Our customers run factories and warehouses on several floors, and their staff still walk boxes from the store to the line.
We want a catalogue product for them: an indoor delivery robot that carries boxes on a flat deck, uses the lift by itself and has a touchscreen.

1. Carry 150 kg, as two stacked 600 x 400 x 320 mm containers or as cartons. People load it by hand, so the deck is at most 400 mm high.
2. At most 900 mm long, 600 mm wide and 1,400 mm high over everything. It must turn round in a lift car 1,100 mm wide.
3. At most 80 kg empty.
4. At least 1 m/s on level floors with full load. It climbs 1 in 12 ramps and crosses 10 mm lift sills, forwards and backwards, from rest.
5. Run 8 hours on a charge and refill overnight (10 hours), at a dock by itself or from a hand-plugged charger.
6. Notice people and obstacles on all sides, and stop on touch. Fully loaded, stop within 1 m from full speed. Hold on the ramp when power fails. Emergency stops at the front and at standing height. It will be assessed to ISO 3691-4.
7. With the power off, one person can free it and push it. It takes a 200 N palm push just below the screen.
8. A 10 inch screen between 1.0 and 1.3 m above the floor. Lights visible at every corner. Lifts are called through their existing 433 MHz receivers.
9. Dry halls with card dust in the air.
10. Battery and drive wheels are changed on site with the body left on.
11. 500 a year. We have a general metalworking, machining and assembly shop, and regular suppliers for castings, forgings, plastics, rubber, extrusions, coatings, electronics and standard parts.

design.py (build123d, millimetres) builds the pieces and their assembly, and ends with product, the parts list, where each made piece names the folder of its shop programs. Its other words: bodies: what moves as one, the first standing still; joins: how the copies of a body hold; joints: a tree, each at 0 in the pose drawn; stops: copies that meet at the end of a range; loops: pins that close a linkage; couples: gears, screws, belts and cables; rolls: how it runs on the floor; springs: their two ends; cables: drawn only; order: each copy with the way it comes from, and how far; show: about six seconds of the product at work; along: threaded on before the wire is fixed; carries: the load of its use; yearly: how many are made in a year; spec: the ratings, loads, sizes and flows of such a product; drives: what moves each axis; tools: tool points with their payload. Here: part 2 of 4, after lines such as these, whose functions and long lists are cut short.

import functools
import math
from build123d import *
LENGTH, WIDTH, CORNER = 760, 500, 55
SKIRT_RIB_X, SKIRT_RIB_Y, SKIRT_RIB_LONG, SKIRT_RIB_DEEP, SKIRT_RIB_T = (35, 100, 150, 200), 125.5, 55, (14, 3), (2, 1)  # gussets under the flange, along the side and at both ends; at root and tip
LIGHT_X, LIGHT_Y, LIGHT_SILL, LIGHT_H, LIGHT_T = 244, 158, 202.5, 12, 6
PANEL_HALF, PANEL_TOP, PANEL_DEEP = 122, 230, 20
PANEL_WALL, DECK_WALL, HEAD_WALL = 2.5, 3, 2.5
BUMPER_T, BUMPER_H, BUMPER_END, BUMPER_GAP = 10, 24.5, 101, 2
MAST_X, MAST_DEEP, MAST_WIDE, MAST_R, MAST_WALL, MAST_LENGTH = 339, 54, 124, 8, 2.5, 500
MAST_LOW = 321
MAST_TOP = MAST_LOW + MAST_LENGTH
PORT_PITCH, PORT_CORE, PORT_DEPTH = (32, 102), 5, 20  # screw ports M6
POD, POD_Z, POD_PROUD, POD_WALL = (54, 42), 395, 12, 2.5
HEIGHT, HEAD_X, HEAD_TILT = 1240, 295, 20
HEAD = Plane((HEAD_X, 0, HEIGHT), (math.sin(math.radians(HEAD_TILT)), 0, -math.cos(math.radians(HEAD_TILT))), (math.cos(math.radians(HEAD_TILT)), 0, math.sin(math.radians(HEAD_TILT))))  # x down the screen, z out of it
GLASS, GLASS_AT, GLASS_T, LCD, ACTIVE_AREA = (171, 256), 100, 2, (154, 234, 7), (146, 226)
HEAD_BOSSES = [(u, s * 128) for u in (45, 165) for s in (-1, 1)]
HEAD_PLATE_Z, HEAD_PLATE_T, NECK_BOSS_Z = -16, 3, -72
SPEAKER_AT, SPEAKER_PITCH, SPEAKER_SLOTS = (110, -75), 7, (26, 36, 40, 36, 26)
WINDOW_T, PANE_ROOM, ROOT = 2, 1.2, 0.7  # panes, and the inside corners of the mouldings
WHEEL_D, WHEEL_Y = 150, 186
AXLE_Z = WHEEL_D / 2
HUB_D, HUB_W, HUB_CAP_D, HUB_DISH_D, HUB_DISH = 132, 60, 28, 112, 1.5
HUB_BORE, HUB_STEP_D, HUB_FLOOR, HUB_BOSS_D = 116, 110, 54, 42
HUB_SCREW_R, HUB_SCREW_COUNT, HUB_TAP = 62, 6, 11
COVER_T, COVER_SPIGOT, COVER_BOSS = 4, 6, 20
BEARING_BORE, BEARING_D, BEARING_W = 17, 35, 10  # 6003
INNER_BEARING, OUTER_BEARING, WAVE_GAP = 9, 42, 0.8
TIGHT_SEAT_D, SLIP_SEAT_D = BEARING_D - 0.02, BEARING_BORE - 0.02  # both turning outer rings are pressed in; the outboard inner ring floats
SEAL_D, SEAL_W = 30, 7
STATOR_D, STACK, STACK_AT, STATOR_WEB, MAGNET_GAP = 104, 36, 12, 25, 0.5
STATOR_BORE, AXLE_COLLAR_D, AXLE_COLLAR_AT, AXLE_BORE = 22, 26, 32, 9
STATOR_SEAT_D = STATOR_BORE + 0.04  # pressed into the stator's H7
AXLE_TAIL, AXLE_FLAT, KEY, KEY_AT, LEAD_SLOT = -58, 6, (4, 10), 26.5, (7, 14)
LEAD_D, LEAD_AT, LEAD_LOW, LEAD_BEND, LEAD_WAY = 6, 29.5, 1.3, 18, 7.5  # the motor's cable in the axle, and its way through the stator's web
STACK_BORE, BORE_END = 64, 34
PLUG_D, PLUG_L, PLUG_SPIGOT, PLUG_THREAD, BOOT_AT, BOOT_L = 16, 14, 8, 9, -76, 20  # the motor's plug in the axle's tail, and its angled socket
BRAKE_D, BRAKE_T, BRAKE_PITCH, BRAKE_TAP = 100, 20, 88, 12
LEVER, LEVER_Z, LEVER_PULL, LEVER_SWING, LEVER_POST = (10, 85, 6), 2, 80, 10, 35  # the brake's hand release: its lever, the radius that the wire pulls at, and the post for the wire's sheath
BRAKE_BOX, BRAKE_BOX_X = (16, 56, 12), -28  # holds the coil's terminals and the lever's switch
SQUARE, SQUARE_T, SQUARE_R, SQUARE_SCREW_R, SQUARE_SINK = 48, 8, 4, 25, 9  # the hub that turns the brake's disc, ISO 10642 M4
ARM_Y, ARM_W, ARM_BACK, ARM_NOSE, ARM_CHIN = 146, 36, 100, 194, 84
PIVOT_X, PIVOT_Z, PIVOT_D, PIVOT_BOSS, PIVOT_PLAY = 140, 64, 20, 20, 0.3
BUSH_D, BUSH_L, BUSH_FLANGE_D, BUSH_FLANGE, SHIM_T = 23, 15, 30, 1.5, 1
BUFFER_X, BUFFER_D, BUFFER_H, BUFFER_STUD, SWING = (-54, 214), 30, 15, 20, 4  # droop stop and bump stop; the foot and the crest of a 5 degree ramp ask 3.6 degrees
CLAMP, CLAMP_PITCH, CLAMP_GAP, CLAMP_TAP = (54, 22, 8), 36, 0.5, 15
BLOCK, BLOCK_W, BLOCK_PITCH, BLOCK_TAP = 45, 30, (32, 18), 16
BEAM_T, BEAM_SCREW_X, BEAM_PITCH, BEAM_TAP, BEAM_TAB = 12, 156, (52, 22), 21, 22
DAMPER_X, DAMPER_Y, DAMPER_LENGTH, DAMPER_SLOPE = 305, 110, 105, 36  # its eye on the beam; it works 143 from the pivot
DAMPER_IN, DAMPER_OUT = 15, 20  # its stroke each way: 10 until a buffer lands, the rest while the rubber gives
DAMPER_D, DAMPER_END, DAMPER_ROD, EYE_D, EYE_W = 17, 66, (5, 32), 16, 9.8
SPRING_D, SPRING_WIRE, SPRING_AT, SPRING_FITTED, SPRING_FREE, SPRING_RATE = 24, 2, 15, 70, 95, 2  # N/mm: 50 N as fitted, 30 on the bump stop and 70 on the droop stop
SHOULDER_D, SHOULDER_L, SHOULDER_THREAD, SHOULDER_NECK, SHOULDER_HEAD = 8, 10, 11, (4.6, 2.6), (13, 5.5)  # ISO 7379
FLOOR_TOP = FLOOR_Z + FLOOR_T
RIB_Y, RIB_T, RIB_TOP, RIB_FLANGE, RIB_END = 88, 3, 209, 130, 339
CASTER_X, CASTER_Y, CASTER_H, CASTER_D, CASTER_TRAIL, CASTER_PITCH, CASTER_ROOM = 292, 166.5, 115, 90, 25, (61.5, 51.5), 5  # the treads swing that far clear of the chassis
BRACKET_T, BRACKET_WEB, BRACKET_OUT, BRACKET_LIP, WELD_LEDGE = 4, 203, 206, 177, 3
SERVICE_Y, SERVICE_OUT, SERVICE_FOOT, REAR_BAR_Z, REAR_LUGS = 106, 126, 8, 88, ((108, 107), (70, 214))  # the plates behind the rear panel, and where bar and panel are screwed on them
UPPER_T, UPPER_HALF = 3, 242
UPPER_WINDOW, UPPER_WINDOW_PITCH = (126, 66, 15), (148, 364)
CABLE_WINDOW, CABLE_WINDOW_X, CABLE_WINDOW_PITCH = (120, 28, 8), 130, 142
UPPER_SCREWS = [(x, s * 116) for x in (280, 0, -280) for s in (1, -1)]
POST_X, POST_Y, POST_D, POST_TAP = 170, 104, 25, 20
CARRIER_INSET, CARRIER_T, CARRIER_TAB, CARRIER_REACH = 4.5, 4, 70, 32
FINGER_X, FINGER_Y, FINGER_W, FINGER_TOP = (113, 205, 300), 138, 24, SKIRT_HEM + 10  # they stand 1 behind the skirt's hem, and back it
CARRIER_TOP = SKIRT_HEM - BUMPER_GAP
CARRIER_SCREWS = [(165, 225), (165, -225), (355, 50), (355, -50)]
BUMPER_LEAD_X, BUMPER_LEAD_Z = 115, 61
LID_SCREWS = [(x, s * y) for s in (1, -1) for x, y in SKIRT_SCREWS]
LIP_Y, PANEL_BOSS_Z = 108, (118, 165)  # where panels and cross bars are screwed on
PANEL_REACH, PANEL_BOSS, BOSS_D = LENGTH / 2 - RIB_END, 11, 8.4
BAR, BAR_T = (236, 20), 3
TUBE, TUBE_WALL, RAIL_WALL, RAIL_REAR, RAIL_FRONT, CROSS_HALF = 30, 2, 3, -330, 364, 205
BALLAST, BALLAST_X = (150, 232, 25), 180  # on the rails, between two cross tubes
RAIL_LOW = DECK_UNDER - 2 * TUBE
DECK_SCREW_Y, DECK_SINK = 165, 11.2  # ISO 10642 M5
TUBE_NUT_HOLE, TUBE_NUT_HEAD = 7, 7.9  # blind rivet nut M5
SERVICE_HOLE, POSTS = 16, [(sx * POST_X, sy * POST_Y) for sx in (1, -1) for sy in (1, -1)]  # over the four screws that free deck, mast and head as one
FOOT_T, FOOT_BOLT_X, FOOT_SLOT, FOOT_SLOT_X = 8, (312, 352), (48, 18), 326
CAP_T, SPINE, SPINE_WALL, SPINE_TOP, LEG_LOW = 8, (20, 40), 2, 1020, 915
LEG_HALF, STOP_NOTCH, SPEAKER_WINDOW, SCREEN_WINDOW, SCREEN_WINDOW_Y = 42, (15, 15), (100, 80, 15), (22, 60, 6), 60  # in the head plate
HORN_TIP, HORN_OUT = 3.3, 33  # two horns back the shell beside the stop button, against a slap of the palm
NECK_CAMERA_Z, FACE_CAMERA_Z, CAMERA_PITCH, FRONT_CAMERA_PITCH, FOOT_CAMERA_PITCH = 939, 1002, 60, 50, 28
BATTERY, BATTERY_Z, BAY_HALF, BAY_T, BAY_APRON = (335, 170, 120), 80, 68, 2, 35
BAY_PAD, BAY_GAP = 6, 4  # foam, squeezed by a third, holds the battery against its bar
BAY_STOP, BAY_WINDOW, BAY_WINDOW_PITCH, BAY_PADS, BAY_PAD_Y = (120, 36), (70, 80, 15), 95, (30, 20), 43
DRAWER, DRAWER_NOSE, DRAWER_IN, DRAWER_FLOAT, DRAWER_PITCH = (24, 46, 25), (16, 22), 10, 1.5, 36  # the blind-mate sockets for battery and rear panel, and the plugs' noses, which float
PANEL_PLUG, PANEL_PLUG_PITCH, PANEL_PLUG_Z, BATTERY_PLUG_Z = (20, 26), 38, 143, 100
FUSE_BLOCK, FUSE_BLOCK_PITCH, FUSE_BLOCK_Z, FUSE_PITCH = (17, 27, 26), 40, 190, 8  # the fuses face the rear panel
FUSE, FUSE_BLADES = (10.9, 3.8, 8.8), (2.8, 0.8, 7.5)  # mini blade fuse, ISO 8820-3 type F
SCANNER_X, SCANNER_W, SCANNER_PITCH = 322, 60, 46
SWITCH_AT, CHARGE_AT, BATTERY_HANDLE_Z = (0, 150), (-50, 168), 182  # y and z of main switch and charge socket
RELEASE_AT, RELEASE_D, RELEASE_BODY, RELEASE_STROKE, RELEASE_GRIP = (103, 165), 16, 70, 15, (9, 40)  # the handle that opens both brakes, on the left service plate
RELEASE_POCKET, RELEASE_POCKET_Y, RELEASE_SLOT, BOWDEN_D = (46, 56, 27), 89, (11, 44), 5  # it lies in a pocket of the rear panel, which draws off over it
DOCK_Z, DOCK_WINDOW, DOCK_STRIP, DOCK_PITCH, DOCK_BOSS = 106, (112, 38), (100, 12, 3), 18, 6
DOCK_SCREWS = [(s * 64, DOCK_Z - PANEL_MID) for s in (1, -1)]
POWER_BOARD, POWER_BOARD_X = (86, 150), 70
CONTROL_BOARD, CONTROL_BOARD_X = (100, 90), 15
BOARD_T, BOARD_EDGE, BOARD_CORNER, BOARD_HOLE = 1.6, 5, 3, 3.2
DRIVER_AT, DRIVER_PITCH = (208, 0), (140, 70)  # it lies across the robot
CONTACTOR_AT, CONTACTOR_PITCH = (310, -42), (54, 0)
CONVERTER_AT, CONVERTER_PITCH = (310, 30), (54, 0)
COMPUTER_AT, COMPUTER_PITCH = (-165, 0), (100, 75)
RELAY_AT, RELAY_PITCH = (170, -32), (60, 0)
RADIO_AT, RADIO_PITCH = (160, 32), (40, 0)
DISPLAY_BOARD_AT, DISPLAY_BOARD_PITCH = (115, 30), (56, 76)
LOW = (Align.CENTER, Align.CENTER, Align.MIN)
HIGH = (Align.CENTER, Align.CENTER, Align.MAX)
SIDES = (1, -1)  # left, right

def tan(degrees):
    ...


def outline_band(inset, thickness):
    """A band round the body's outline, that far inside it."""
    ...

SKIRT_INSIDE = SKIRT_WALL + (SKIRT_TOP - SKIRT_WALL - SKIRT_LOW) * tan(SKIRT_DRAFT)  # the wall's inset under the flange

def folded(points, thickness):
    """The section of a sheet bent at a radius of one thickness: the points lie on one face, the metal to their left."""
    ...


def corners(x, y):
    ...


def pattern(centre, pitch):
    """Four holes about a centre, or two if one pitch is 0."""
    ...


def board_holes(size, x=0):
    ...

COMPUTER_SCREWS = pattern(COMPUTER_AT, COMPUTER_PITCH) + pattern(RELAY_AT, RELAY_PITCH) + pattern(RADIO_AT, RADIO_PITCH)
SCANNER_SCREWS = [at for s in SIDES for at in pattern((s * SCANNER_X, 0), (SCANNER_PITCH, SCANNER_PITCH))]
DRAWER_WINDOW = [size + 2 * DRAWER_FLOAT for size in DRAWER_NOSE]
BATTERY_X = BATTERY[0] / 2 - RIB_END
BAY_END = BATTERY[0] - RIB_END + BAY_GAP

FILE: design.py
def make_battery_floor():
    """A channel with a stop folded up at the front. At the rear an apron is folded down and welded to both ribs, as the cross member between the rear casters."""
    stop = BAY_END + BAY_T
    with BuildPart() as floor:
        with BuildSketch(Plane.YZ.offset(stop - 10)):
            add(folded([(BAY_HALF, FLOOR_TOP), (BAY_HALF, BATTERY_Z), (-BAY_HALF, BATTERY_Z), (-BAY_HALF, FLOOR_TOP)], BAY_T))
        extrude(amount=20 - BATTERY[0])
        with BuildSketch(Plane.XZ):
            add(folded([(stop - 10, BATTERY_Z - BAY_T), (stop, BATTERY_Z - BAY_T), (stop, BATTERY_Z + BAY_STOP[1])], BAY_T))
            add(folded([(stop + 10 - BATTERY[0], BATTERY_Z), (-RIB_END, BATTERY_Z), (-RIB_END, FLOOR_TOP)], BAY_T))
        extrude(amount=BAY_STOP[0] / 2, both=True)
        with BuildSketch(Plane.YZ.offset(-RIB_END)):
            with Locations((0, FLOOR_TOP)):
                Rectangle(2 * RIB_Y, BAY_APRON, align=(Align.CENTER, Align.MIN))
        extrude(amount=BAY_T)
        with BuildSketch(Plane.XY.offset(BATTERY_Z)):
            with Locations((BATTERY_X, 0)), GridLocations(BAY_WINDOW_PITCH, 0, 3, 1):
                RectangleRounded(*BAY_WINDOW)
        extrude(amount=-BAY_T, mode=Mode.SUBTRACT)
        with BuildSketch(Plane.YZ.offset(stop)):
            with Locations((0, BATTERY_PLUG_Z)):
                RectangleRounded(*DRAWER_WINDOW[::-1], 2)
                with GridLocations(DRAWER_PITCH, 0, 2, 1):
                    Circle(2.25)
        extrude(amount=-BAY_T, mode=Mode.SUBTRACT)
    return floor.part


def make_cross_bar():
    """Bars the battery in at the rear, and carries the depth camera at the front."""
    with BuildPart() as bar:
        with BuildSketch():
            RectangleRounded(*BAR, 4)
            for d, pitch in ((5, 2 * LIP_Y), (3.4, FRONT_CAMERA_PITCH)):
                with GridLocations(pitch, 0, 2, 1):
                    Circle(d / 2, mode=Mode.SUBTRACT)
        extrude(amount=BAR_T)
    return bar.part


def make_bumper_carrier():
    low = FLOOR_TOP + 2 * CARRIER_T
    with BuildPart() as carrier:
        with BuildSketch(Plane.XY.offset(low)):
            add(outline_band(CARRIER_INSET, CARRIER_T))
            with Locations((BUMPER_END, 0)):
                Rectangle(LENGTH, LENGTH, align=(Align.MIN, Align.CENTER), mode=Mode.INTERSECT)
        extrude(amount=CARRIER_TOP - low)
        middle = CARRIER_INSET + CARRIER_T / 2
        with Locations(*[place for s in SIDES for place in (*[Pos(x, s * (WIDTH / 2 - middle), low) for x in FINGER_X], Pos(LENGTH / 2 - middle, s * FINGER_Y, low) * Rot(0, 0, 90))]):
            Box(FINGER_W, CARRIER_T, FINGER_TOP - low, align=LOW)
        fillet(carrier.edges().group_by(Axis.Z)[-1].filter_by(lambda edge: edge.length < CARRIER_T + 1), 3)
        for x, y in CARRIER_SCREWS:
            wall, way = ((x, math.copysign(WIDTH / 2 - CARRIER_INSET, y), 0), (0, y, 0)) if abs(y) > PANEL_HALF else ((LENGTH / 2 - CARRIER_INSET, y, 0), (1, 0, 0))
            with BuildSketch(Plane(wall, way, Vector(way).cross(Vector(0, 0, 1)))):
                add(folded([(-CARRIER_REACH, FLOOR_TOP), (0, FLOOR_TOP), (0, low + 1)], CARRIER_T))
            extrude(amount=CARRIER_TAB / 2, both=True)
            with Locations((x, y, FLOOR_TOP + CARRIER_T)):
                Hole(2.75, CARRIER_T)
        with Locations(Plane((BUMPER_LEAD_X, 0, BUMPER_LEAD_Z), z_dir=(0, 1, 0))):
            Cylinder(4, WIDTH, mode=Mode.SUBTRACT)
    return carrier.part


def make_upper_plate():
    with BuildPart() as plate:
        with BuildSketch() as outline:
            Rectangle(2 * (LIGHT_X - 8), 2 * UPPER_HALF)
            Rectangle(LENGTH - 18, 2 * (LIGHT_Y - 7))
            with GridLocations(LENGTH, 0, 2, 1):  # behind the panels
                Rectangle(2 * (LENGTH / 2 - RIB_END + BRACKET_T + 3), 2 * (SERVICE_OUT + 3), mode=Mode.SUBTRACT)
            Rectangle(2 * SCANNER_X + SCANNER_W + 6, SCANNER_W + 10)
            fillet(outline.vertices(), 5)
            with Locations(*[at for x in SKIRT_RIB_X for at in corners(x, WIDTH / 2)]):  # for the skirts' ribs
                SlotOverall(2 * (SKIRT_INSIDE + SKIRT_RIB_DEEP[0] + 3), 6, rotation=90, mode=Mode.SUBTRACT)
            with GridLocations(*UPPER_WINDOW_PITCH, 3, 2):
                RectangleRounded(*UPPER_WINDOW, mode=Mode.SUBTRACT)
            with Locations((CABLE_WINDOW_X, 0)), GridLocations(0, CABLE_WINDOW_PITCH, 1, 2):
                RectangleRounded(*CABLE_WINDOW, mode=Mode.SUBTRACT)
            for d, holes in ((POST_D + 2, POSTS), (5.5, UPPER_SCREWS), (5.4, LID_SCREWS), (4.5, COMPUTER_SCREWS), (3.4, SCANNER_SCREWS), (4.2, board_holes(CONTROL_BOARD, CONTROL_BOARD_X))):
                with Locations(*holes):
                    Circle(d / 2, mode=Mode.SUBTRACT)
        extrude(amount=UPPER_T)
    return plate.part


POST_LENGTH = RAIL_LOW - RIB_TOP


def make_post():
    with BuildPart() as post:
        Cylinder(POST_D / 2, POST_LENGTH, align=LOW)
        chamfer(post.edges().filter_by(GeomType.CIRCLE), LEAD_IN)
        with Locations(Plane.XY.offset(POST_LENGTH), Plane.XY.reverse()):
            Hole(4, POST_TAP)
            Hole(3.4, POST_TAP + 5)
    return post.part


def box_tube(width, height, wall, z0, z1):
    with BuildPart(mode=Mode.PRIVATE) as tube:
        with BuildSketch(Plane.XY.offset(z0)):
            RectangleRounded(width, height, 1.5 * wall)
            RectangleRounded(width - 2 * wall, height - 2 * wall, 0.5 * wall, mode=Mode.SUBTRACT)
        extrude(amount=z1 - z0)
    return tube.part


RAIL_HOLES = [(9, 15, 1, (POST_X, -POST_X)), (7, 12, -1, FOOT_BOLT_X)]  # each screw's head passes the near wall and clamps the far one


def make_deck_rail():
    """Along z, with y upward."""
    with BuildPart() as rail:
        add(box_tube(TUBE, TUBE, RAIL_WALL, RAIL_REAR, RAIL_FRONT))
        for d, way_in, side, places in RAIL_HOLES:
            with Locations(*[Plane((0, side * TUBE / 2, x), z_dir=(0, side, 0)) for x in places]):
                Hole(d / 2)
                Hole(way_in / 2, RAIL_WALL)
    return rail.part


def make_deck_cross_tube():
    with BuildPart() as tube:
        add(box_tube(TUBE, TUBE, TUBE_WALL, -CROSS_HALF, CROSS_HALF))
        with Locations(*[Plane((0, TUBE / 2, s * DECK_SCREW_Y), z_dir=(0, 1, 0)) for s in SIDES]):
            CounterSinkHole(TUBE_NUT_HOLE / 2, TUBE_NUT_HEAD / 2, TUBE_WALL, 90)
    return tube.part


def make_ballast_plate():
    """It keeps the empty robot down when its head is pushed; the upper post screws pass through its holes."""
    with BuildPart() as plate:
        with BuildSketch():
            RectangleRounded(*BALLAST[:2], 5)
            with Locations(*[(POST_X - BALLAST_X, s * POST_Y) for s in SIDES]):
                Circle(SERVICE_HOLE / 2, mode=Mode.SUBTRACT)
        extrude(amount=BALLAST[2])
    return plate.part


FOOT_BOLTS = [(x, s * POST_Y) for x in FOOT_BOLT_X for s in SIDES]
MAST_PORTS = pattern((MAST_X, 0), PORT_PITCH)
STAND_X, STAND_T, STAND_SCREWS = MAST_X - 1, 2, pattern((MAST_X + 13, 0), (0, 24))  # the foot camera's bracket


def make_mast_foot():
    with BuildPart() as foot:
        with BuildSketch():
            with Locations((MAST_X + MAST_DEEP / 2, 0)):
                RectangleRounded(MAST_DEEP + 14, 2 * POST_Y + TUBE, 6, align=(Align.MAX, Align.CENTER))
            with Locations((FOOT_SLOT_X, 0)):
                SlotOverall(*FOOT_SLOT, rotation=90, mode=Mode.SUBTRACT)
            for d, holes in ((6.6, MAST_PORTS), (6, FOOT_BOLTS), (4, STAND_SCREWS)):
                with Locations(*holes):
                    Circle(d / 2, mode=Mode.SUBTRACT)
        extrude(amount=FOOT_T)
    return foot.part


def make_camera_bracket():
    with BuildPart() as bracket:
        with BuildSketch(Plane.XZ):
            add(folded([(STAND_X - STAND_T, POD_Z + 10), (STAND_X - STAND_T, MAST_LOW), (STAND_X + 22, MAST_LOW)], STAND_T))
        extrude(amount=20, both=True)
        with Locations(*[(x, y, MAST_LOW + STAND_T) for x, y in STAND_SCREWS]):
            Hole(2.25, STAND_T)
        with Locations(*[Plane((STAND_X, s * FOOT_CAMERA_PITCH / 2, POD_Z), z_dir=(1, 0, 0)) for s in SIDES]):
            Hole(1.7, STAND_T)
    return bracket.part


def make_mast_cap():
    with BuildPart() as cap:
        with BuildSketch():
            RectangleRounded(MAST_DEEP - 8, MAST_WIDE - 8, 5)  # the head's shells close round it
            RectangleRounded(SPINE[0] - 6, SPINE[1] - 6, 4, mode=Mode.SUBTRACT)
            with GridLocations(*PORT_PITCH, 2, 2):
                Circle(3.3, mode=Mode.SUBTRACT)
        extrude(amount=CAP_T)
    return cap.part


SPINE_LENGTH = SPINE_TOP - MAST_TOP - CAP_T


def make_head_spine():
    return box_tube(*SPINE, SPINE_WALL, 0, SPINE_LENGTH)


LEG_X = MAST_X + SPINE[0] / 2 + HEAD_PLATE_T  # the face that the neck's cameras stand on
DISPLAY_SCREWS = pattern(DISPLAY_BOARD_AT, DISPLAY_BOARD_PITCH)
CAMERA_SCREWS = [(s * CAMERA_PITCH / 2, z) for z in (NECK_CAMERA_Z, FACE_CAMERA_Z) for s in SIDES]


def make_head_plate():
    """In the head's frame: a web behind the screen, and a leg that is bent down along the spine."""
    knee = ((LEG_X - HEAD_X) / math.cos(math.radians(HEAD_TILT)) - HEAD_PLATE_Z) / tan(HEAD_TILT)
    toe = HEAD.to_local_coords(Vector(LEG_X, 0, LEG_LOW))
    (top, half), (low, _) = HEAD_BOSSES[1], HEAD_BOSSES[3]
    with BuildPart() as plate:
        with BuildSketch(Plane.XZ):
            add(folded([(toe.X, toe.Z), (knee, HEAD_PLATE_Z), (HORN_TIP, HEAD_PLATE_Z)], HEAD_PLATE_T))
        extrude(amount=half + 7, both=True)
        with BuildSketch() as outline:
            Polygon((HORN_TIP, STOP_NOTCH[1]), (HORN_TIP, HORN_OUT), (top - 8, HORN_OUT), (top - 8, half + 7), (low + 10, half + 7), (low + 25, LEG_HALF), (2 * knee, LEG_HALF), (2 * knee, 0), (top + STOP_NOTCH[0], 0), (top + STOP_NOTCH[0], STOP_NOTCH[1]), align=None)
            mirror(about=Plane.XZ)
            fillet([v for v in outline.vertices() if v.X < knee and abs(v.Y) > 1], 5)
            with Locations(*HEAD_BOSSES):
                Circle(1.9, mode=Mode.SUBTRACT)
            with Locations(*DISPLAY_SCREWS):
                Circle(1.5, mode=Mode.SUBTRACT)
            with Locations((SPEAKER_AT[0] - 3, SPEAKER_AT[1] + 5)):
                RectangleRounded(*SPEAKER_WINDOW, mode=Mode.SUBTRACT)
            with Locations((top + 20, SCREEN_WINDOW_Y)):  # for the screen's lead
                RectangleRounded(*SCREEN_WINDOW, mode=Mode.SUBTRACT)
        extrude(amount=-200, mode=Mode.INTERSECT)
        with Locations(*[HEAD.location.inverse() * Plane((LEG_X, y, z), z_dir=(1, 0, 0)).location for y, z in CAMERA_SCREWS]):
            Hole(1.7, HEAD_PLATE_T)
    return plate.part


# ---------------------------------------------------------------- drive wheel

def turned(*profile):
    """A solid of revolution about z from (diameter, z) corners."""
    with BuildPart(mode=Mode.PRIVATE) as part:
        with BuildSketch(Plane.XZ):
            Polygon(*[(d / 2, z) for d, z in profile], align=None)
        revolve(axis=Axis.Z)
    return part.part


def ring(bore, outside, z0, z1):
    return turned((bore, z0), (outside, z0), (outside, z1), (bore, z1))


LEAD_IN = 0.5
AXLE_END, COLLAR_END = OUTER_BEARING + BEARING_W, OUTER_BEARING - WAVE_GAP
AXLE_PROFILE = [(BEARING_BORE - 2 * LEAD_IN, AXLE_TAIL), (BEARING_BORE, AXLE_TAIL + LEAD_IN), (BEARING_BORE, INNER_BEARING + BEARING_W), (STATOR_SEAT_D - 2 * LEAD_IN, INNER_BEARING + BEARING_W),
                (STATOR_SEAT_D, INNER_BEARING + BEARING_W + LEAD_IN), (STATOR_SEAT_D, AXLE_COLLAR_AT), (AXLE_COLLAR_D, AXLE_COLLAR_AT), (AXLE_COLLAR_D, COLLAR_END),
                (SLIP_SEAT_D, COLLAR_END), (SLIP_SEAT_D, AXLE_END - LEAD_IN), (SLIP_SEAT_D - 2 * LEAD_IN, AXLE_END)]
FLAT_AT, FLAT_W, KEY_DEPTH = ARM_Y - WHEEL_Y, CLAMP[1] + 0.4, 2.5


def make_axle():
    with BuildPart() as axle:
        add(turned((AXLE_BORE, AXLE_TAIL), *AXLE_PROFILE, (0, AXLE_END), (0, BORE_END + AXLE_BORE / 2 * tan(20)), (AXLE_BORE, BORE_END)))
        with Locations((0, -AXLE_FLAT, FLAT_AT)):  # the clamp bears here
            Box(BEARING_BORE, BEARING_BORE, FLAT_W, align=(Align.CENTER, Align.MAX, Align.CENTER), mode=Mode.SUBTRACT)
        with BuildSketch(Plane.XZ.offset(STATOR_SEAT_D / 2 - KEY_DEPTH)):  # keyway
            with Locations((0, KEY_AT)):
                SlotOverall(KEY[1], KEY[0], rotation=90)
        extrude(amount=2 * KEY_DEPTH, mode=Mode.SUBTRACT)
        with BuildSketch(Plane.XZ):  # the motor's lead comes in here
            with Locations((0, KEY_AT)):
                SlotOverall(LEAD_SLOT[1], LEAD_SLOT[0], rotation=90)
        extrude(amount=-AXLE_COLLAR_D, mode=Mode.SUBTRACT)
    return axle.part


def make_lead_potting():
    with BuildPart() as potting:
        with BuildSketch(Plane.XZ):
            with Locations((0, KEY_AT)):
                SlotOverall(LEAD_SLOT[1], LEAD_SLOT[0], rotation=90)
        extrude(amount=-STATOR_SEAT_D)
        Cylinder(STATOR_SEAT_D / 2, AXLE_END, align=LOW, mode=Mode.INTERSECT)
        with Locations((0, 0, AXLE_TAIL + PLUG_SPIGOT)):
            Cylinder(AXLE_BORE / 2, BORE_END - AXLE_TAIL - PLUG_SPIGOT, align=LOW)
        with BuildLine(Plane.YZ) as way:
            FilletPolyline((-LEAD_LOW, AXLE_TAIL), (-LEAD_LOW, LEAD_AT), (LEAD_BEND, LEAD_AT), radius=LEAD_BEND)
        with BuildSketch(Plane.XY.offset(AXLE_TAIL)):
            with Locations((0, -LEAD_LOW)):
                Circle(LEAD_D / 2)
        sweep(path=way.line, mode=Mode.SUBTRACT)
    return potting.part


MAGNET_END = STACK_AT + STACK + 1
SHELL_FACE = [(HUB_D, HUB_W - 1), (HUB_D - 2, HUB_W), (HUB_DISH_D + 2 * HUB_DISH, HUB_W), (HUB_DISH_D, HUB_W - HUB_DISH), (HUB_CAP_D - 4, HUB_W - HUB_DISH)]
SHELL_BORE = [(HUB_CAP_D - 4, HUB_FLOOR), (SEAL_D, HUB_FLOOR), (SEAL_D, AXLE_END), (TIGHT_SEAT_D, AXLE_END), (TIGHT_SEAT_D, OUTER_BEARING + LEAD_IN), (TIGHT_SEAT_D + 2 * LEAD_IN, OUTER_BEARING)]


def make_hub_shell():
    with BuildPart() as shell:
        add(turned((HUB_BORE + 2 * LEAD_IN, COVER_T), (HUB_D, COVER_T), *SHELL_FACE, *SHELL_BORE,
                   (HUB_BOSS_D, OUTER_BEARING), (HUB_BOSS_D, HUB_FLOOR), (HUB_STEP_D, HUB_FLOOR), (HUB_STEP_D, MAGNET_END), (HUB_BORE, MAGNET_END), (HUB_BORE, COVER_T + LEAD_IN)))
        with Locations(Plane.XY.offset(COVER_T).reverse()), PolarLocations(HUB_SCREW_R, HUB_SCREW_COUNT):
            Hole(2, HUB_TAP)
            Hole(1.65, HUB_TAP + 2.8)
    return shell.part


SPIGOT_D = HUB_BORE - 0.04
SQUARE_SCREWS = corners(SQUARE_SCREW_R / math.sqrt(2), SQUARE_SCREW_R / math.sqrt(2))
COVER_OUTSIDE = [(HUB_D - 2 * LEAD_IN, 0), (HUB_D, LEAD_IN), (HUB_D, COVER_T), (SPIGOT_D, COVER_T), (SPIGOT_D, COVER_SPIGOT - LEAD_IN), (SPIGOT_D - 2 * LEAD_IN, COVER_SPIGOT),
                 (HUB_BOSS_D, COVER_SPIGOT), (HUB_BOSS_D, COVER_BOSS - LEAD_IN), (HUB_BOSS_D - 2 * LEAD_IN, COVER_BOSS)]
COVER_BORE = [(TIGHT_SEAT_D + 2 * LEAD_IN, COVER_BOSS), (TIGHT_SEAT_D, COVER_BOSS - LEAD_IN), (TIGHT_SEAT_D, INNER_BEARING), (SEAL_D, INNER_BEARING), (SEAL_D, LEAD_IN), (SEAL_D + 2 * LEAD_IN, 0)]


def make_hub_cover():
    with BuildPart() as cover:
        add(turned(*COVER_OUTSIDE, *COVER_BORE))
        with PolarLocations(HUB_SCREW_R, HUB_SCREW_COUNT):
            Hole(2.25)
        with Locations(*SQUARE_SCREWS):
            Hole(2)
    return cover.part


def make_brake_hub():
    with BuildPart() as hub:
        with BuildSketch():
            RectangleRounded(SQUARE, SQUARE, SQUARE_R)
            Circle(BEARING_BORE / 2 + 1.5, mode=Mode.SUBTRACT)
        extrude(amount=SQUARE_T)
        with Locations(*[(x, y, SQUARE_T) for x, y in SQUARE_SCREWS]):
            CounterSinkHole(2.25, SQUARE_SINK / 2, counter_sink_angle=90)
    return hub.part


def make_brake_body():
    """Coil and armature, three spacers and the end plate, the terminal box and the post for the release wire's sheath; its back lies on z = 0."""
    with BuildPart() as body:
        with BuildSketch():
            with Locations((LEVER_POST, 0)):
                Rectangle(LEVER[2], LEVER[1] + 2, align=Align.MIN)
            with Locations((BRAKE_BOX_X, 0)):
                Rectangle(*BRAKE_BOX[:2], align=(Align.CENTER, Align.MIN))
            Circle(BRAKE_D / 2 - 1, mode=Mode.SUBTRACT)
        extrude(amount=BRAKE_BOX[2])
        add(turned((46, 0), (BRAKE_D, 0), (BRAKE_D, BRAKE_T - 6), (70, BRAKE_T - 6), (70, BRAKE_T - 8), (46, BRAKE_T - 8)))
        add(ring(70, BRAKE_D, BRAKE_T - 2, BRAKE_T))
        with PolarLocations(45, 3, 90):
            Cylinder(4, BRAKE_T, align=LOW)
        with GridLocations(BRAKE_PITCH, 0, 2, 1):
            Cylinder(2.5, BRAKE_TAP, align=LOW, mode=Mode.SUBTRACT)
        with Locations(Plane((LEVER_POST, LEVER_PULL, LEVER_Z + LEVER[2] / 2), z_dir=(-1, 0, 0))):
            Hole(1.25, LEVER[2])
    return body.part


def make_brake_lever():
    with BuildPart() as lever:
        with BuildSketch(Plane.XY.offset(LEVER_Z)):
            SlotOverall(2 * LEVER[1], LEVER[0], rotation=90)
            split(bisect_by=Plane.ZX)
            Circle(BRAKE_D / 2 + 0.05, mode=Mode.SUBTRACT)
        extrude(amount=LEVER[2])
    return lever.part


def make_brake_disc():
    with BuildPart() as disc:
        with BuildSketch(Plane.XY.offset(BRAKE_T - 5.9)):
            Circle(39.5)
            RectangleRounded(SQUARE + 0.4, SQUARE + 0.4, SQUARE_R, mode=Mode.SUBTRACT)
        extrude(amount=3.8)
    return disc.part


def make_motor_plug():
    return turned((0, -PLUG_L), (PLUG_D, -PLUG_L), (PLUG_D, 0), (AXLE_BORE - 0.1, 0), (AXLE_BORE - 0.1, PLUG_SPIGOT), (0, PLUG_SPIGOT))


def make_motor_socket():
    boot, mouth = BOOT_AT - AXLE_TAIL, PLUG_THREAD - PLUG_L
    with BuildPart() as socket:
        add(turned((0, boot - 6), (PLUG_D, boot - 6), (PLUG_D + 4, boot - 4), (PLUG_D + 4, mouth), (0, mouth)))
        with Locations(Plane((0, 0, boot), z_dir=(0, 1, 0))):
            Cone(5.5, 4, BOOT_L, align=LOW)
        with Locations((0, 0, mouth)):
            Hole(PLUG_D / 2, PLUG_THREAD)
    return socket.part


HUB_CAP_PROFILE = [(HUB_CAP_D - 5, -4), (HUB_CAP_D - 3.94, -3.4), (HUB_CAP_D - 3.94, 0), (HUB_CAP_D, 0), (HUB_CAP_D, 1.5), (HUB_CAP_D - 3, 3)]


def make_hub_cap():
    return turned((0, -4), *HUB_CAP_PROFILE, (0, 3))


TREAD_AT = (COVER_T + 0.5, HUB_W - 3)  # on its bump stop it passes 2 inside the skirt
TREAD_MID = sum(TREAD_AT) / 2


def make_tyre():
    with BuildPart() as tyre:
        with BuildSketch(Plane.XZ) as section:
            Polygon((HUB_D / 2, TREAD_AT[0]), (WHEEL_D / 2, TREAD_AT[0]), (WHEEL_D / 2, TREAD_AT[1]), (HUB_D / 2, TREAD_AT[1]), align=None)
            fillet(section.vertices().group_by(Axis.X)[-1], 6)
        revolve(axis=Axis.Z)
    return tyre.part


def make_stator():
    with BuildPart() as stator:
        with BuildSketch(Plane.XY.offset(STACK_AT)):
            Circle(STATOR_D / 2)
            Circle(STACK_BORE / 2, mode=Mode.SUBTRACT)
            with PolarLocations(STATOR_D / 2, 27):
                Rectangle(6, 2.5, mode=Mode.SUBTRACT)
        extrude(amount=STACK)
        add(turned((70, STACK_AT), (76, STACK_AT - 4), (92, STACK_AT - 4), (97, STACK_AT), (97, STACK_AT + STACK), (92, STACK_AT + STACK + 4), (76, STACK_AT + STACK + 4), (70, STACK_AT + STACK)))  # windings
        add(ring(STATOR_BORE, 36, KEY_AT - 5.5, AXLE_COLLAR_AT))
        add(ring(30, 66, STATOR_WEB, AXLE_COLLAR_AT))
        with Locations((0, -STATOR_BORE / 2, KEY_AT)):
            Box(KEY[0], 3.6, 20, mode=Mode.SUBTRACT)
        with Locations((0, 0, STATOR_WEB)):  # the lead's way from the axle to the windings
            Box(LEAD_WAY, STACK_BORE / 2 - 0.5, STACK, align=(Align.CENTER, Align.MIN, Align.MIN), mode=Mode.SUBTRACT)
    return stator.part


def make_magnet_ring():
    with BuildPart() as rotor:
        add(ring(STATOR_D + 2 * MAGNET_GAP, HUB_BORE - 0.08, STACK_AT - 1, MAGNET_END))
        with Locations((0, 0, STACK_AT + STACK / 2)), PolarLocations(STATOR_D / 2 + MAGNET_GAP, 30):  # gaps between the magnets
            Box(5, 1.5, STACK + 2, mode=Mode.SUBTRACT)
    return rotor.part


def make_encoder_ring():
    return ring(HUB_BOSS_D + 0.04, 50, COVER_BOSS - 7, COVER_BOSS - 1)


def make_encoder_reader():
    with BuildPart() as reader:
        with Locations((25.5, 0, STATOR_WEB)):
            Box(5, 14, 12, align=(Align.MIN, Align.CENTER, Align.MAX))
    return reader.part


def make_bearing_inner_ring():
    return ring(BEARING_BORE, 22.8, 0, BEARING_W)


def make_bearing_outer_ring():
    return turned((22.9, 0.3), (29.2, 0.3), (29.2, 0), (BEARING_D, 0), (BEARING_D, BEARING_W), (29.2, BEARING_W), (29.2, BEARING_W - 0.3), (22.9, BEARING_W - 0.3))


def make_wave_spring():
    return ring(BEARING_BORE + 0.2, 24, 0, WAVE_GAP)


def make_shaft_seal():
    return turned((19, 0), (SEAL_D, 0), (SEAL_D, SEAL_W), (27.5, SEAL_W), (27.5, 1.8), (21, 1.8), (21, 6), (18.5, 6), (BEARING_BORE, 4.8), (19, 2.5))


def make_key():
    with BuildPart() as key:
        with BuildSketch():
            SlotOverall(KEY[1], KEY[0])
        extrude(amount=KEY[0])
    return key.part


# ---------------------------------------------------------------- suspension

ARM_BELLY, SEAT_D = AXLE_Z - AXLE_FLAT + CLAMP_GAP, BEARING_BORE + 0.04
ARM_TAIL, BUFFER_TAP = BUFFER_X[0] - BUFFER_D / 2 - 1, BUFFER_STUD + 3
BUFFER_SEATS = list(zip(BUFFER_X, (ARM_BELLY, CASTER_H)))
BEAM_SCREWS = pattern((BEAM_SCREW_X, 0), BEAM_PITCH)
BEAM_TAIL = BEAM_SCREW_X - BEAM_PITCH[0] / 2 - 10


def arm_outline():
    """The arm from the side: x forward of the axle, y above the floor."""
    keel = PIVOT_Z - PIVOT_BOSS
    with BuildSketch(mode=Mode.PRIVATE) as outline:
        Polygon((ARM_TAIL, ARM_BELLY), (PIVOT_X - 48, ARM_BELLY), (PIVOT_X - 14, keel), (PIVOT_X + 14, keel), (ARM_NOSE, ARM_CHIN), (ARM_NOSE, CASTER_H),
                (BEAM_TAIL - 4, CASTER_H), (BEAM_TAIL - 40, ARM_BACK), (ARM_TAIL, ARM_BACK), align=None)
        fillet(outline.vertices().filter_by_position(Axis.X, 0, ARM_NOSE - 1), PIVOT_BOSS)
        fillet(outline.vertices().group_by(Axis.X)[0] + outline.vertices().group_by(Axis.X)[-1], 1)
        with Locations((0, AXLE_Z - SEAT_D / 2)):
            SlotCenterToCenter(SEAT_D, SEAT_D, rotation=90, mode=Mode.SUBTRACT)
    return outline.sketch

def make_swing_arm():
    with BuildPart() as arm:
        extrude(arm_outline(), ARM_W / 2, both=True)
        with Locations(*[Plane((PIVOT_X, PIVOT_Z, s * ARM_W / 2), z_dir=(0, 0, s)) for s in SIDES]):
            CounterSinkHole(BUSH_D / 2, BUSH_D / 2 + LEAD_IN, counter_sink_angle=90)
        with Locations(*pattern((0, AXLE_Z), (BRAKE_PITCH, 0))):
            Hole(2.75)
        with Locations(*[Plane((s * CLAMP_PITCH / 2, ARM_BELLY, 0), z_dir=(0, -1, 0)) for s in SIDES]):
            Hole(3, CLAMP_TAP)
            Hole(2.5)
        with Locations(Plane((BUFFER_X[0], ARM_BELLY, 0), z_dir=(0, -1, 0))):
            Hole(4, BUFFER_TAP)
            Hole(3.4)
        with Locations(*[Plane((x, CASTER_H, z), z_dir=(0, 1, 0)) for x, z in BEAM_SCREWS]):
            Hole(3, BEAM_TAP)
            Hole(2.5, BEAM_TAP + 4)
    return arm.part


BEAM_BOLTS = pattern((CASTER_X, CASTER_Y - ARM_Y), CASTER_PITCH)
BEAM_EYE, SHOULDER_TAP = DAMPER_Y + SHOULDER_L / 2 - ARM_Y, SHOULDER_THREAD + 2


def make_caster_beam():
    """The arm's nose, which carries the front caster, the bump stop and, on a tab, the damper's eye. It is turned over for the right side."""
    inner, nose, outer = -ARM_W / 2, CASTER_X + CASTER_PITCH[0] / 2 + 10, CASTER_Y - ARM_Y + CASTER_PITCH[1] / 2 + 10
    with BuildPart() as beam:
        with BuildSketch() as outline:
            Polygon((BEAM_TAIL, inner), (nose, inner), (nose, outer), (ARM_NOSE, outer), (BEAM_TAIL, -inner), align=None)
            with Locations((DAMPER_X, BEAM_EYE)):
                Rectangle(BEAM_TAB, -BEAM_EYE, align=(Align.CENTER, Align.MIN))
            fillet(outline.vertices(), 5)
            for d, holes in ((6.6, BEAM_SCREWS), (8, [*BEAM_BOLTS, (BUFFER_X[1], 0)])):
                with Locations(*holes):
                    Circle(d / 2, mode=Mode.SUBTRACT)
        extrude(amount=BEAM_T / 2, both=True)
        with Locations(Plane((DAMPER_X, BEAM_EYE, 0), z_dir=(0, -1, 0))):
            Hole(3, SHOULDER_TAP)
            Hole(2.5, SHOULDER_TAP + 4)
    return beam.part


def damper_end(z, *profile):
    """A part of the bought damper, along z from its upper eye, with its own eye at that z"""
    with BuildPart() as end:
        add(turned(*profile))
        with Locations(Plane((0, 0, z), z_dir=(0, 1, 0))):
            Cylinder(EYE_D / 2, EYE_W)
            Hole(SHOULDER_D / 2 + 0.03)
    return end.part


def make_damper_body():
    bore, floor, seat = DAMPER_ROD[0] + 0.1, DAMPER_ROD[1] - DAMPER_IN, SPRING_D + 1
    return damper_end(0, (0, 5), (9, 5), (9, SPRING_AT - 3), (seat, SPRING_AT - 3), (seat, SPRING_AT), (DAMPER_D, SPRING_AT), (DAMPER_D, DAMPER_END), (bore, DAMPER_END), (bore, floor), (0, floor))


def make_damper_rod():
    (d, tip), low, seat = DAMPER_ROD, SPRING_AT + SPRING_FITTED, SPRING_D + 1
    return damper_end(DAMPER_LENGTH, (0, tip), (d, tip), (d, low - 3), (DAMPER_D, low - 3), (DAMPER_D, low), (seat, low), (seat, low + 3), (9, low + 3), (9, DAMPER_LENGTH - 5), (0, DAMPER_LENGTH - 5))


def make_damper_spring():
    return ring(SPRING_D - 2 * SPRING_WIRE, SPRING_D, 0, SPRING_FITTED)


def make_shoulder_screw():
    (neck, relief), (head, high) = SHOULDER_NECK, SHOULDER_HEAD
    with BuildPart() as bolt:
        add(turned((0, -SHOULDER_THREAD), (4.8, -SHOULDER_THREAD), (6, 0.6 - SHOULDER_THREAD), (6, -relief), (neck, -relief), (neck, 0), (SHOULDER_D, 0), (SHOULDER_D, SHOULDER_L), (head, SHOULDER_L), (head, SHOULDER_L + high), (0, SHOULDER_L + high)))
        with BuildSketch(Plane.XY.offset(SHOULDER_L + high)):
            RegularPolygon(2, 6, major_radius=False)
        extrude(amount=-3.3, mode=Mode.SUBTRACT)
    return bolt.part


def make_axle_clamp():
    with BuildPart() as clamp:
        with BuildSketch():
            RectangleRounded(*CLAMP[:2], 3)
            with GridLocations(CLAMP_PITCH, 0, 2, 1):
                Circle(3.3, mode=Mode.SUBTRACT)
        extrude(amount=CLAMP[2])
    return clamp.part


BLOCK_PIN_Z = PIVOT_Z - FLOOR_TOP


def make_pivot_block():
    with BuildPart() as block:
        Box(BLOCK, BLOCK_W, BLOCK, align=LOW)
        with Locations(*[Plane((0, s * BLOCK_W / 2, BLOCK_PIN_Z), z_dir=(0, s, 0)) for s in SIDES]):
            CounterSinkHole(PIVOT_D / 2, PIVOT_D / 2 + LEAD_IN, counter_sink_angle=90)
        with Locations(Plane.XY.reverse()), GridLocations(*BLOCK_PITCH, 2, 2):
            Hole(3, BLOCK_TAP)
            Hole(2.5, BLOCK_TAP + 4)
    return block.part


PIN_CHAMFER, PIN_GROOVE, GROOVE_W, CIRCLIP_T = 1, 19, 1.3, 1.2  # grooves to DIN 471
SHIM_AT = ARM_Y + ARM_W / 2 + BUSH_FLANGE
GROOVE_AT = SHIM_AT + SHIM_T + PIVOT_PLAY
PIN_HALF = GROOVE_AT + GROOVE_W + 3


def make_pivot_pin():
    """One length of ground shafting, h6, slides through the H7 of both blocks and carries both arms."""
    with BuildPart() as pin:
        Cylinder(PIVOT_D / 2, 2 * PIN_HALF)
        chamfer(pin.edges().filter_by(GeomType.CIRCLE), PIN_CHAMFER)
        for s in SIDES:
            add(ring(PIN_GROOVE, PIVOT_D, s * GROOVE_AT, s * (GROOVE_AT + GROOVE_W)), mode=Mode.SUBTRACT)
    return pin.part


def make_circlip():
    with BuildPart() as clip:
        with BuildSketch():
            with Locations((0, 0.6)):
                Circle(PIN_GROOVE / 2 + 2)
            with Locations((-4, -10.8), (4, -10.8)):
                Circle(2.1)
                Circle(1, mode=Mode.SUBTRACT)
            Circle(PIN_GROOVE / 2, mode=Mode.SUBTRACT)
            Rectangle(4, PIVOT_D, align=(Align.CENTER, Align.MAX), mode=Mode.SUBTRACT)
        extrude(amount=CIRCLIP_T)
    return clip.part


def make_pivot_shim():
    return ring(PIVOT_D + 0.1, 28, 0, SHIM_T)


def make_pivot_bush():
    bore = PIVOT_D + 0.06  # once it is pressed into an H7
    return turned((bore, -BUSH_L), (BUSH_D - 0.6, -BUSH_L), (BUSH_D, 0.8 - BUSH_L), (BUSH_D, 0), (BUSH_FLANGE_D, 0), (BUSH_FLANGE_D, BUSH_FLANGE), (bore, BUSH_FLANGE))


def make_buffer_stud():
    return turned((0, -2), (BUFFER_D - 1, -2), (BUFFER_D - 1, 0), (8, 0), (8, BUFFER_STUD - 0.8), (6.4, BUFFER_STUD), (0, BUFFER_STUD))


def make_buffer_rubber():
    with BuildPart() as rubber:
        add(turned((0, -BUFFER_H), (BUFFER_D, -BUFFER_H), (BUFFER_D, 0), (BUFFER_D - 1, 0), (BUFFER_D - 1, -2), (0, -2)))
        fillet(rubber.edges().group_by(Axis.Z)[0], 1)
    return rubber.part


# ---------------------------------------------------------------- casters

CASTER_PLATE, CASTER_SHEET, CASTER_RACE, CASTER_HUB, CASTER_TREAD = (77, 67), 2.5, 9, 32, 25
CASTER_CROWN = 3  # a crowned tread swivels under load with little scrub
CASTER_AXLE = (-CASTER_TRAIL, 0, CASTER_D / 2 - CASTER_H)
CROWN = -CASTER_SHEET - CASTER_RACE


def make_caster_plate():
    with BuildPart() as plate:
        with BuildSketch():
            RectangleRounded(*CASTER_PLATE, 6)
            with GridLocations(*CASTER_PITCH, 2, 2):
                Circle(4.1, mode=Mode.SUBTRACT)
        extrude(amount=-CASTER_SHEET)
        add(turned((0, -CASTER_SHEET), (36, -CASTER_SHEET), (46, CROWN + 4.55), (10, CROWN + 4.55), (10, CROWN - 2.7), (15, CROWN - 2.7), (10, CROWN - 5), (0, CROWN - 5)))  # upper race and king pin
    return plate.part


def make_caster_fork():
    with BuildPart() as fork:
        with BuildSketch(Plane.YZ):
            half = CASTER_HUB / 2 + CASTER_SHEET
            add(folded([(half, -CASTER_H), (half, CROWN), (-half, CROWN), (-half, -CASTER_H)], CASTER_SHEET))
        extrude(amount=CASTER_D, both=True)
        with BuildSketch(Plane.XZ):
            x, _, z = CASTER_AXLE
            Polygon((25, CROWN), (-25, CROWN), (x - 11, z), (x - 6, z - 10), (x + 6, z - 10), (25, CROWN - CASTER_RACE), align=None)
        extrude(amount=CASTER_D, both=True, mode=Mode.INTERSECT)
        add(turned((0, CROWN), (50, CROWN), (46, CROWN + 4.5), (0, CROWN + 4.5)))  # lower race
        Hole(5.1)
        with Locations(Plane(CASTER_AXLE, z_dir=(0, 1, 0))):
            Cylinder(4, CASTER_HUB + 1)
        for s in SIDES:
            with BuildSketch(Plane(CASTER_AXLE, z_dir=(0, s, 0)).offset(half)):
                RegularPolygon(6.5, 6, major_radius=False)
            extrude(amount=5)
    return fork.part


def make_caster_wheel():
    tread, hub, shoulder = CASTER_TREAD / 2, CASTER_HUB / 2 - 0.2, CASTER_D / 2 - CASTER_CROWN
    side = [(shoulder, tread), (shoulder - 6, tread), (shoulder - 6, tread - 0.75), (shoulder - 10, tread - 0.75), (shoulder - 10, 5), (9.2, 5), (9.2, hub), (4.1, hub)]
    with BuildPart() as wheel:
        with BuildSketch(Plane.XY.shift_origin((*CASTER_AXLE[:2], 0)).offset(CASTER_AXLE[2])):
            with BuildLine():
                Polyline(*side, *[(r, -y) for r, y in side[::-1]])
                ThreePointArc((shoulder, -tread), (CASTER_D / 2, 0), (shoulder, tread))
            make_face()
        revolve(axis=Axis(CASTER_AXLE, (0, 1, 0)))
    return wheel.part


# ---------------------------------------------------------------- electrics

DOCK_BLOCK, DOCK_BACK = (140, 36), -PANEL_WALL - DOCK_BOSS  # its face is at z = 0, 3 behind the panel's face
DOCK_BLOCK_T, DOCK_CORNER, DOCK_NOSE, DOCK_EAR, DOCK_STUD_PITCH = 10, 4, 108, -DOCK_BACK - DOCK_STRIP[2], 60


def make_contact_block():
    with BuildPart() as block:
        with BuildSketch():
            RectangleRounded(*DOCK_BLOCK, DOCK_CORNER)
        extrude(amount=-DOCK_BLOCK_T)
        with GridLocations(DOCK_NOSE + 40, 0, 2, 1):  # ears for the panel's bosses
            Box(40, 50, DOCK_EAR, align=HIGH, mode=Mode.SUBTRACT)
        with Locations(*[(x, 0) for x, y in DOCK_SCREWS]):
            Hole(1.7)
        with GridLocations(DOCK_STUD_PITCH, DOCK_PITCH, 2, 2):
            Hole(2.25)
    return block.part


def make_contact_strip():
    with BuildPart() as strip:
        with BuildSketch():
            SlotOverall(*DOCK_STRIP[:2])
            with GridLocations(DOCK_STUD_PITCH, 0, 2, 1):
                Circle(2, mode=Mode.SUBTRACT)
        extrude(amount=DOCK_STRIP[2])
    return strip.part


def board(size):
    with BuildPart() as laminate:
        with BuildSketch():
            RectangleRounded(*size, BOARD_CORNER)
            with Locations(*board_holes(size)):
                Circle(BOARD_HOLE / 2, mode=Mode.SUBTRACT)
        extrude(amount=BOARD_T)
    return laminate.part


def make_power_board():
    return board(POWER_BOARD)


def make_controller_board():
    return board(CONTROL_BOARD)


def housing(size, radius, sockets=(), tapped=(), d=4, ears=None, fins=0):
    """A bought unit on z = 0: sockets as (place, way), tapped holes in its underside or two ears with holes, and fins on top."""
    with BuildPart() as unit:
        with BuildSketch():
            RectangleRounded(*size[:2], radius)
        extrude(amount=size[2])
        if fins:
            with Locations((0, 0, size[2])), GridLocations(0, (size[1] - 2 * radius) / fins, 1, fins):
                Box(size[0], 4, 6, align=HIGH, mode=Mode.SUBTRACT)
        if ears:
            with BuildSketch():
                RectangleRounded(ears[0] + 10, size[1], radius)
                with Locations(*pattern((0, 0), ears)):
                    Circle(2.25, mode=Mode.SUBTRACT)
            extrude(amount=EAR_T)
        for at, way in sockets:
            with Locations(Plane(at, z_dir=way)):
                Box(9, 9, 8, align=HIGH)
        for at in tapped:
            with Locations((*at, 0)):
                Hole(d / 2, UNIT_TAP)
    return unit.part


EAR_T, UNIT_TAP = 3, 7
X, Y, Z = Vector(1, 0, 0), Vector(0, 1, 0), Vector(0, 0, 1)
DRIVER_PORTS = {"left": ((50, 36, 34), Z), "right": ((-50, 36, 34), Z), "supply": ((-30, -32, 34), Z), "can": ((-26, 36, 34), Z), "torque off": ((-30, 10, 34), Z)}
CONTACTOR_PORTS = {"in": ((-11, 0, 55), Z), "out": ((11, 0, 55), Z), "coil": ((0, -23, 30), -Y)}
CONVERTER_PORTS = {"in": ((-10, 14, 33), Z), "out": ((10, 14, 33), Z)}
COMPUTER_PORTS = {"supply": ((57, 58, 10), Y), "front camera": ((41, 58, 10), Y), "front scanner": ((25, 58, 10), Y), "head": ((45, 58, 28), Y), "foot camera": ((45, -58, 28), -Y),
                  "rear scanner": ((-73, 0, 6.5), -X), "controller": ((73, 0, 28), X)}
RELAY_PORTS = {"coil": ((-32, -25.5, 16), -Y), "rear bumper": ((-18, -25.5, 16), -Y), "front bumper": ((-5, -25.5, 16), -Y), "front stop": ((8, -25.5, 16), -Y), "head stop": ((43, 10, 16), X), "controller": ((-43, 8, 24), -X),
               "front scanner": ((43, -14, 6.5), X), "rear scanner": ((-12, 14, 33), Z), "brakes": ((-33, -8, 33), Z), "driver": ((-20, -2, 33), Z), "reset": ((2, 0, 33), Z)}
RADIO_PORTS = {"controller": ((-33, -8, 10), -X)}
SCANNER_PORTS = {"data": ((-33, 0, 6.5), -X), "field": ((-33, -13, 6.5), -X)}
DISPLAY_PORTS = {"base": ((38, 14, 9), X), "face camera": ((38, -26, 9), X), "neck camera": ((38, -38, 9), X), "screen": ((-38, -20, 9), -X), "speaker": ((-5, 48, 9), Y)}


def make_motor_driver():
    return housing((126, 96, 31), 3, DRIVER_PORTS.values(), ears=DRIVER_PITCH, fins=9)


def make_contactor():
    return housing((42, 40, 52), 8, CONTACTOR_PORTS.values(), ears=CONTACTOR_PITCH)


def make_converter():
    return housing((42, 70, 30), 3, CONVERTER_PORTS.values(), ears=CONVERTER_PITCH, fins=7)


def make_computer():
    return housing((140, 110, 42), 8, COMPUTER_PORTS.values(), pattern((0, 0), COMPUTER_PITCH), fins=11)


def make_safety_relay():
    return housing((80, 45, 30), 2, RELAY_PORTS.values(), pattern((0, 0), RELAY_PITCH))


def make_lift_radio():
    with BuildPart() as radio:
        add(housing((60, 40, 18), 3, RADIO_PORTS.values(), pattern((0, 0), RADIO_PITCH)))
        with Locations((-20, 8, 18)):  # stub aerial
            Cone(4.5, 3.5, 38, align=LOW)
    return radio.part


def make_laser_scanner():
    with BuildPart() as scanner:
        add(housing((SCANNER_W, SCANNER_W, 24), 6, SCANNER_PORTS.values(), pattern((0, 0), (SCANNER_PITCH, SCANNER_PITCH)), 3))
        add(turned((0, 24), (57, 24), (57, 27), (55, 27), (49, 50), (51, 50), (51, 54), (46, 56), (0, 56)))
    return scanner.part


def camera(size, pitch, lenses, socket):
    """Faces +z, with its long side along x and its socket at one end."""
    with BuildPart() as unit:
        add(housing(size, 4, [((socket * (size[0] / 2 + 2), 0, size[2] / 2), X * socket)], pattern((0, 0), (pitch, 0)), 3))
        with Locations(*[(x, 0, size[2]) for x in lenses]):
            Hole(4, 1)
    return unit.part


def make_front_depth_camera():
    return camera((68, 20, 32), FRONT_CAMERA_PITCH, (-22, 0, 22), 1)


def make_foot_depth_camera():
    return camera((44, 32, 23), FOOT_CAMERA_PITCH, (-10, 10), -1)


def make_neck_depth_camera():
    return camera((90, 22, 19), CAMERA_PITCH, (-34, -12, 12, 34), 1)


def make_face_camera():
    with BuildPart() as unit:
        add(housing((70, 16, 10), 3, [((37, 0, 5), X)], pattern((0, 0), (CAMERA_PITCH, 0)), 3))
        Cylinder(7, 23, align=LOW)
    return unit.part


def make_display_board():
    with BuildPart() as unit:
        add(housing((70, 90, 14), 3, DISPLAY_PORTS.values(), fins=8))
        with Locations(*pattern((0, 0), DISPLAY_BOARD_PITCH)):
            Hole(1.7)
            with Locations((0, 0, 5)):
                Cylinder(3.5, 14, align=LOW, mode=Mode.SUBTRACT)
    return unit.part


def make_touchscreen():
    with BuildPart() as screen:
        with BuildSketch():
            RectangleRounded(*GLASS, 4)
        extrude(amount=-GLASS_T)
        with Locations((0, 0, -GLASS_T)):
            Box(*LCD, align=HIGH)
        Box(ACTIVE_AREA[0] + 2 * PANE_ROOM, ACTIVE_AREA[1] + 2 * PANE_ROOM, GLASS_T, align=HIGH, mode=Mode.SUBTRACT)
    return screen.part


def make_touchscreen_panel():
    with BuildPart() as lcd:
        Box(*ACTIVE_AREA, GLASS_T, align=HIGH)
    return lcd.part


def make_loudspeaker():
    return turned((0, 4), (16, 4), (45, 0), (50, 0), (50, 2.5), (30, 9), (30, 16), (0, 16))


def drawer_nose(length):
    """A blind-mate plug's nose on z = 0, with its lead-in."""
    with BuildPart(mode=Mode.PRIVATE) as nose:
        with BuildSketch():
            RectangleRounded(*DRAWER_NOSE, 3)
        extrude(amount=length + DRAWER_IN)
        chamfer(nose.edges().group_by(Axis.Z)[-1], 2)
    return nose.part


def make_drawer_socket():
    """It is screwed behind a window, and its mouth lies on z = 0."""
    with BuildPart() as socket:
        add(housing(DRAWER, 3, tapped=pattern((0, 0), (0, DRAWER_PITCH))))
        with BuildSketch():
            RectangleRounded(DRAWER_NOSE[0] + 0.4, DRAWER_NOSE[1] + 0.4, 3)
        extrude(amount=DRAWER_IN + 1.5, mode=Mode.SUBTRACT)
    return socket.part


PANEL_PLUG_LONG = PANEL_REACH - PANEL_BOSS - EAR_T


def make_panel_plug():
    """Its flange lies on z = 0."""
    with BuildPart() as plug:
        with BuildSketch():
            RectangleRounded(PANEL_PLUG[0], PANEL_PLUG_PITCH + 9, 3)
            with GridLocations(0, PANEL_PLUG_PITCH, 1, 2):
                Circle(1.7, mode=Mode.SUBTRACT)
        extrude(amount=EAR_T)
        Box(*PANEL_PLUG, PANEL_PLUG_LONG, align=LOW)
        with Locations((0, 0, PANEL_PLUG_LONG)):
            add(drawer_nose(EAR_T + BRACKET_T))
    return plug.part


FUSE_PLACES = [Pos(0, k * FUSE_PITCH, EAR_T) for k in (-1, 0, 1)]  # drive, charge, electronics


def make_fuse():
    with BuildPart() as fuse:
        Box(*FUSE, align=LOW)
        with GridLocations(FUSE[0] - FUSE_BLADES[0], 0, 2, 1):
            Box(*FUSE_BLADES, align=HIGH)
    return fuse.part


def make_fuse_block():
    """Its flange lies on z = 0, and its body behind the plate."""
    with BuildPart() as block:
        with BuildSketch():
            RectangleRounded(FUSE_BLOCK[0] + 5, FUSE_BLOCK_PITCH + 9, 3)
            with GridLocations(0, FUSE_BLOCK_PITCH, 1, 2):
                Circle(2.25, mode=Mode.SUBTRACT)
        extrude(amount=EAR_T)
        with BuildSketch():
            RectangleRounded(*FUSE_BLOCK[:2], 2)
        extrude(amount=-FUSE_BLOCK[2])
        with Locations(*FUSE_PLACES), GridLocations(FUSE[0] - FUSE_BLADES[0], 0, 2, 1):  # the contacts close a little further than a blade is thick
            Box(FUSE_BLADES[0], FUSE_BLADES[1] - 0.04, FUSE_BLADES[2] + 1, align=HIGH, mode=Mode.SUBTRACT)
    return block.part


RELEASE_BARREL, RELEASE_STEM, RELEASE_OUT = (10, 17), (6, -30), PANEL_REACH - RELEASE_GRIP[0] / 2 - 1


def make_release_body():
    """Its flange lies on z = 0; behind the plate it holds the room for the yoke that shares the pull between two wires."""
    (barrel, mouth), bore, floor = RELEASE_BARREL, RELEASE_STEM[0] + 0.1, RELEASE_STEM[1]
    with BuildPart() as body:
        add(turned((0, -RELEASE_BODY), (RELEASE_D - 1, -RELEASE_BODY), (RELEASE_D - 1, -15), (RELEASE_D, -15), (RELEASE_D, 0), (RELEASE_D + 5, 0), (RELEASE_D + 5, 3), (barrel, 3), (barrel, mouth),
                   (bore, mouth), (bore, floor), (barrel, floor), (barrel, 4 - RELEASE_BODY), (0, 4 - RELEASE_BODY)))
        with Locations(Plane.XY.offset(-RELEASE_BODY).reverse()), GridLocations(BOWDEN_D + 1, 0, 2, 1):
            Hole(1.25, 4)
    return body.part


def make_release_handle():
    with BuildPart() as handle:
        with Locations(Plane((0, 0, RELEASE_OUT), z_dir=(0, 1, 0))):
            Cylinder(RELEASE_GRIP[0] / 2, RELEASE_GRIP[1])
        fillet(handle.edges().filter_by(GeomType.CIRCLE), 2)
        with Locations((0, 0, RELEASE_STEM[1])):
            Cylinder(RELEASE_STEM[0] / 2, RELEASE_OUT - RELEASE_STEM[1], align=LOW)
    return handle.part


def make_battery():
    with BuildPart() as pack:
        Box(*BATTERY, align=LOW)
        fillet(pack.edges(), 5)
        with Locations(Plane((BATTERY[0] / 2, 0, BATTERY_PLUG_Z - BATTERY_Z), Z, X)):  # it plugs itself in as it slides home
            add(drawer_nose(BAY_GAP + BAY_T))
        with BuildSketch(Plane.XY.offset(BATTERY_HANDLE_Z - BATTERY_Z)):  # handle
            with Locations((-BATTERY[0] / 2, 0)):
                RectangleRounded(52, 100, 10)
                RectangleRounded(40, 88, 4, mode=Mode.SUBTRACT)
        extrude(amount=8)
    return pack.part


def make_stop_button_body():
    with BuildPart() as body:
        add(turned((0, -9.5), (16, -9.5), (16, 0), (20, 0), (20, 4), (18, 5), (13.4, 5), (13.4, 0), (0, 0)))
    return body.part


def make_stop_button_head():
    with BuildPart() as head:
        add(turned((0, 4.2), (13.1, 4.2), (13.1, 13), (30, 13), (30, 27), (0, 27)))
        fillet(head.edges().group_by(Axis.Z)[-1], 7)
        with Locations((0, 0, 18)), PolarLocations(15.5, 12):  # grip for the twist that releases it
            Cylinder(1.5, 20, mode=Mode.SUBTRACT)
    return head.part


def make_stop_button_contacts():
    with BuildPart() as contacts:
        with Locations((0, 0, -9.5)):
            Box(20, 20, 6, align=HIGH)
            with GridLocations(8.8, 0, 2, 1):
                Box(8.5, 17.8, 18.5, align=HIGH)
            with GridLocations(8.8, 8, 2, 2):
                Box(2.8, 0.5, 24.5, align=HIGH)
    return contacts.part


NUT_PANEL = 2
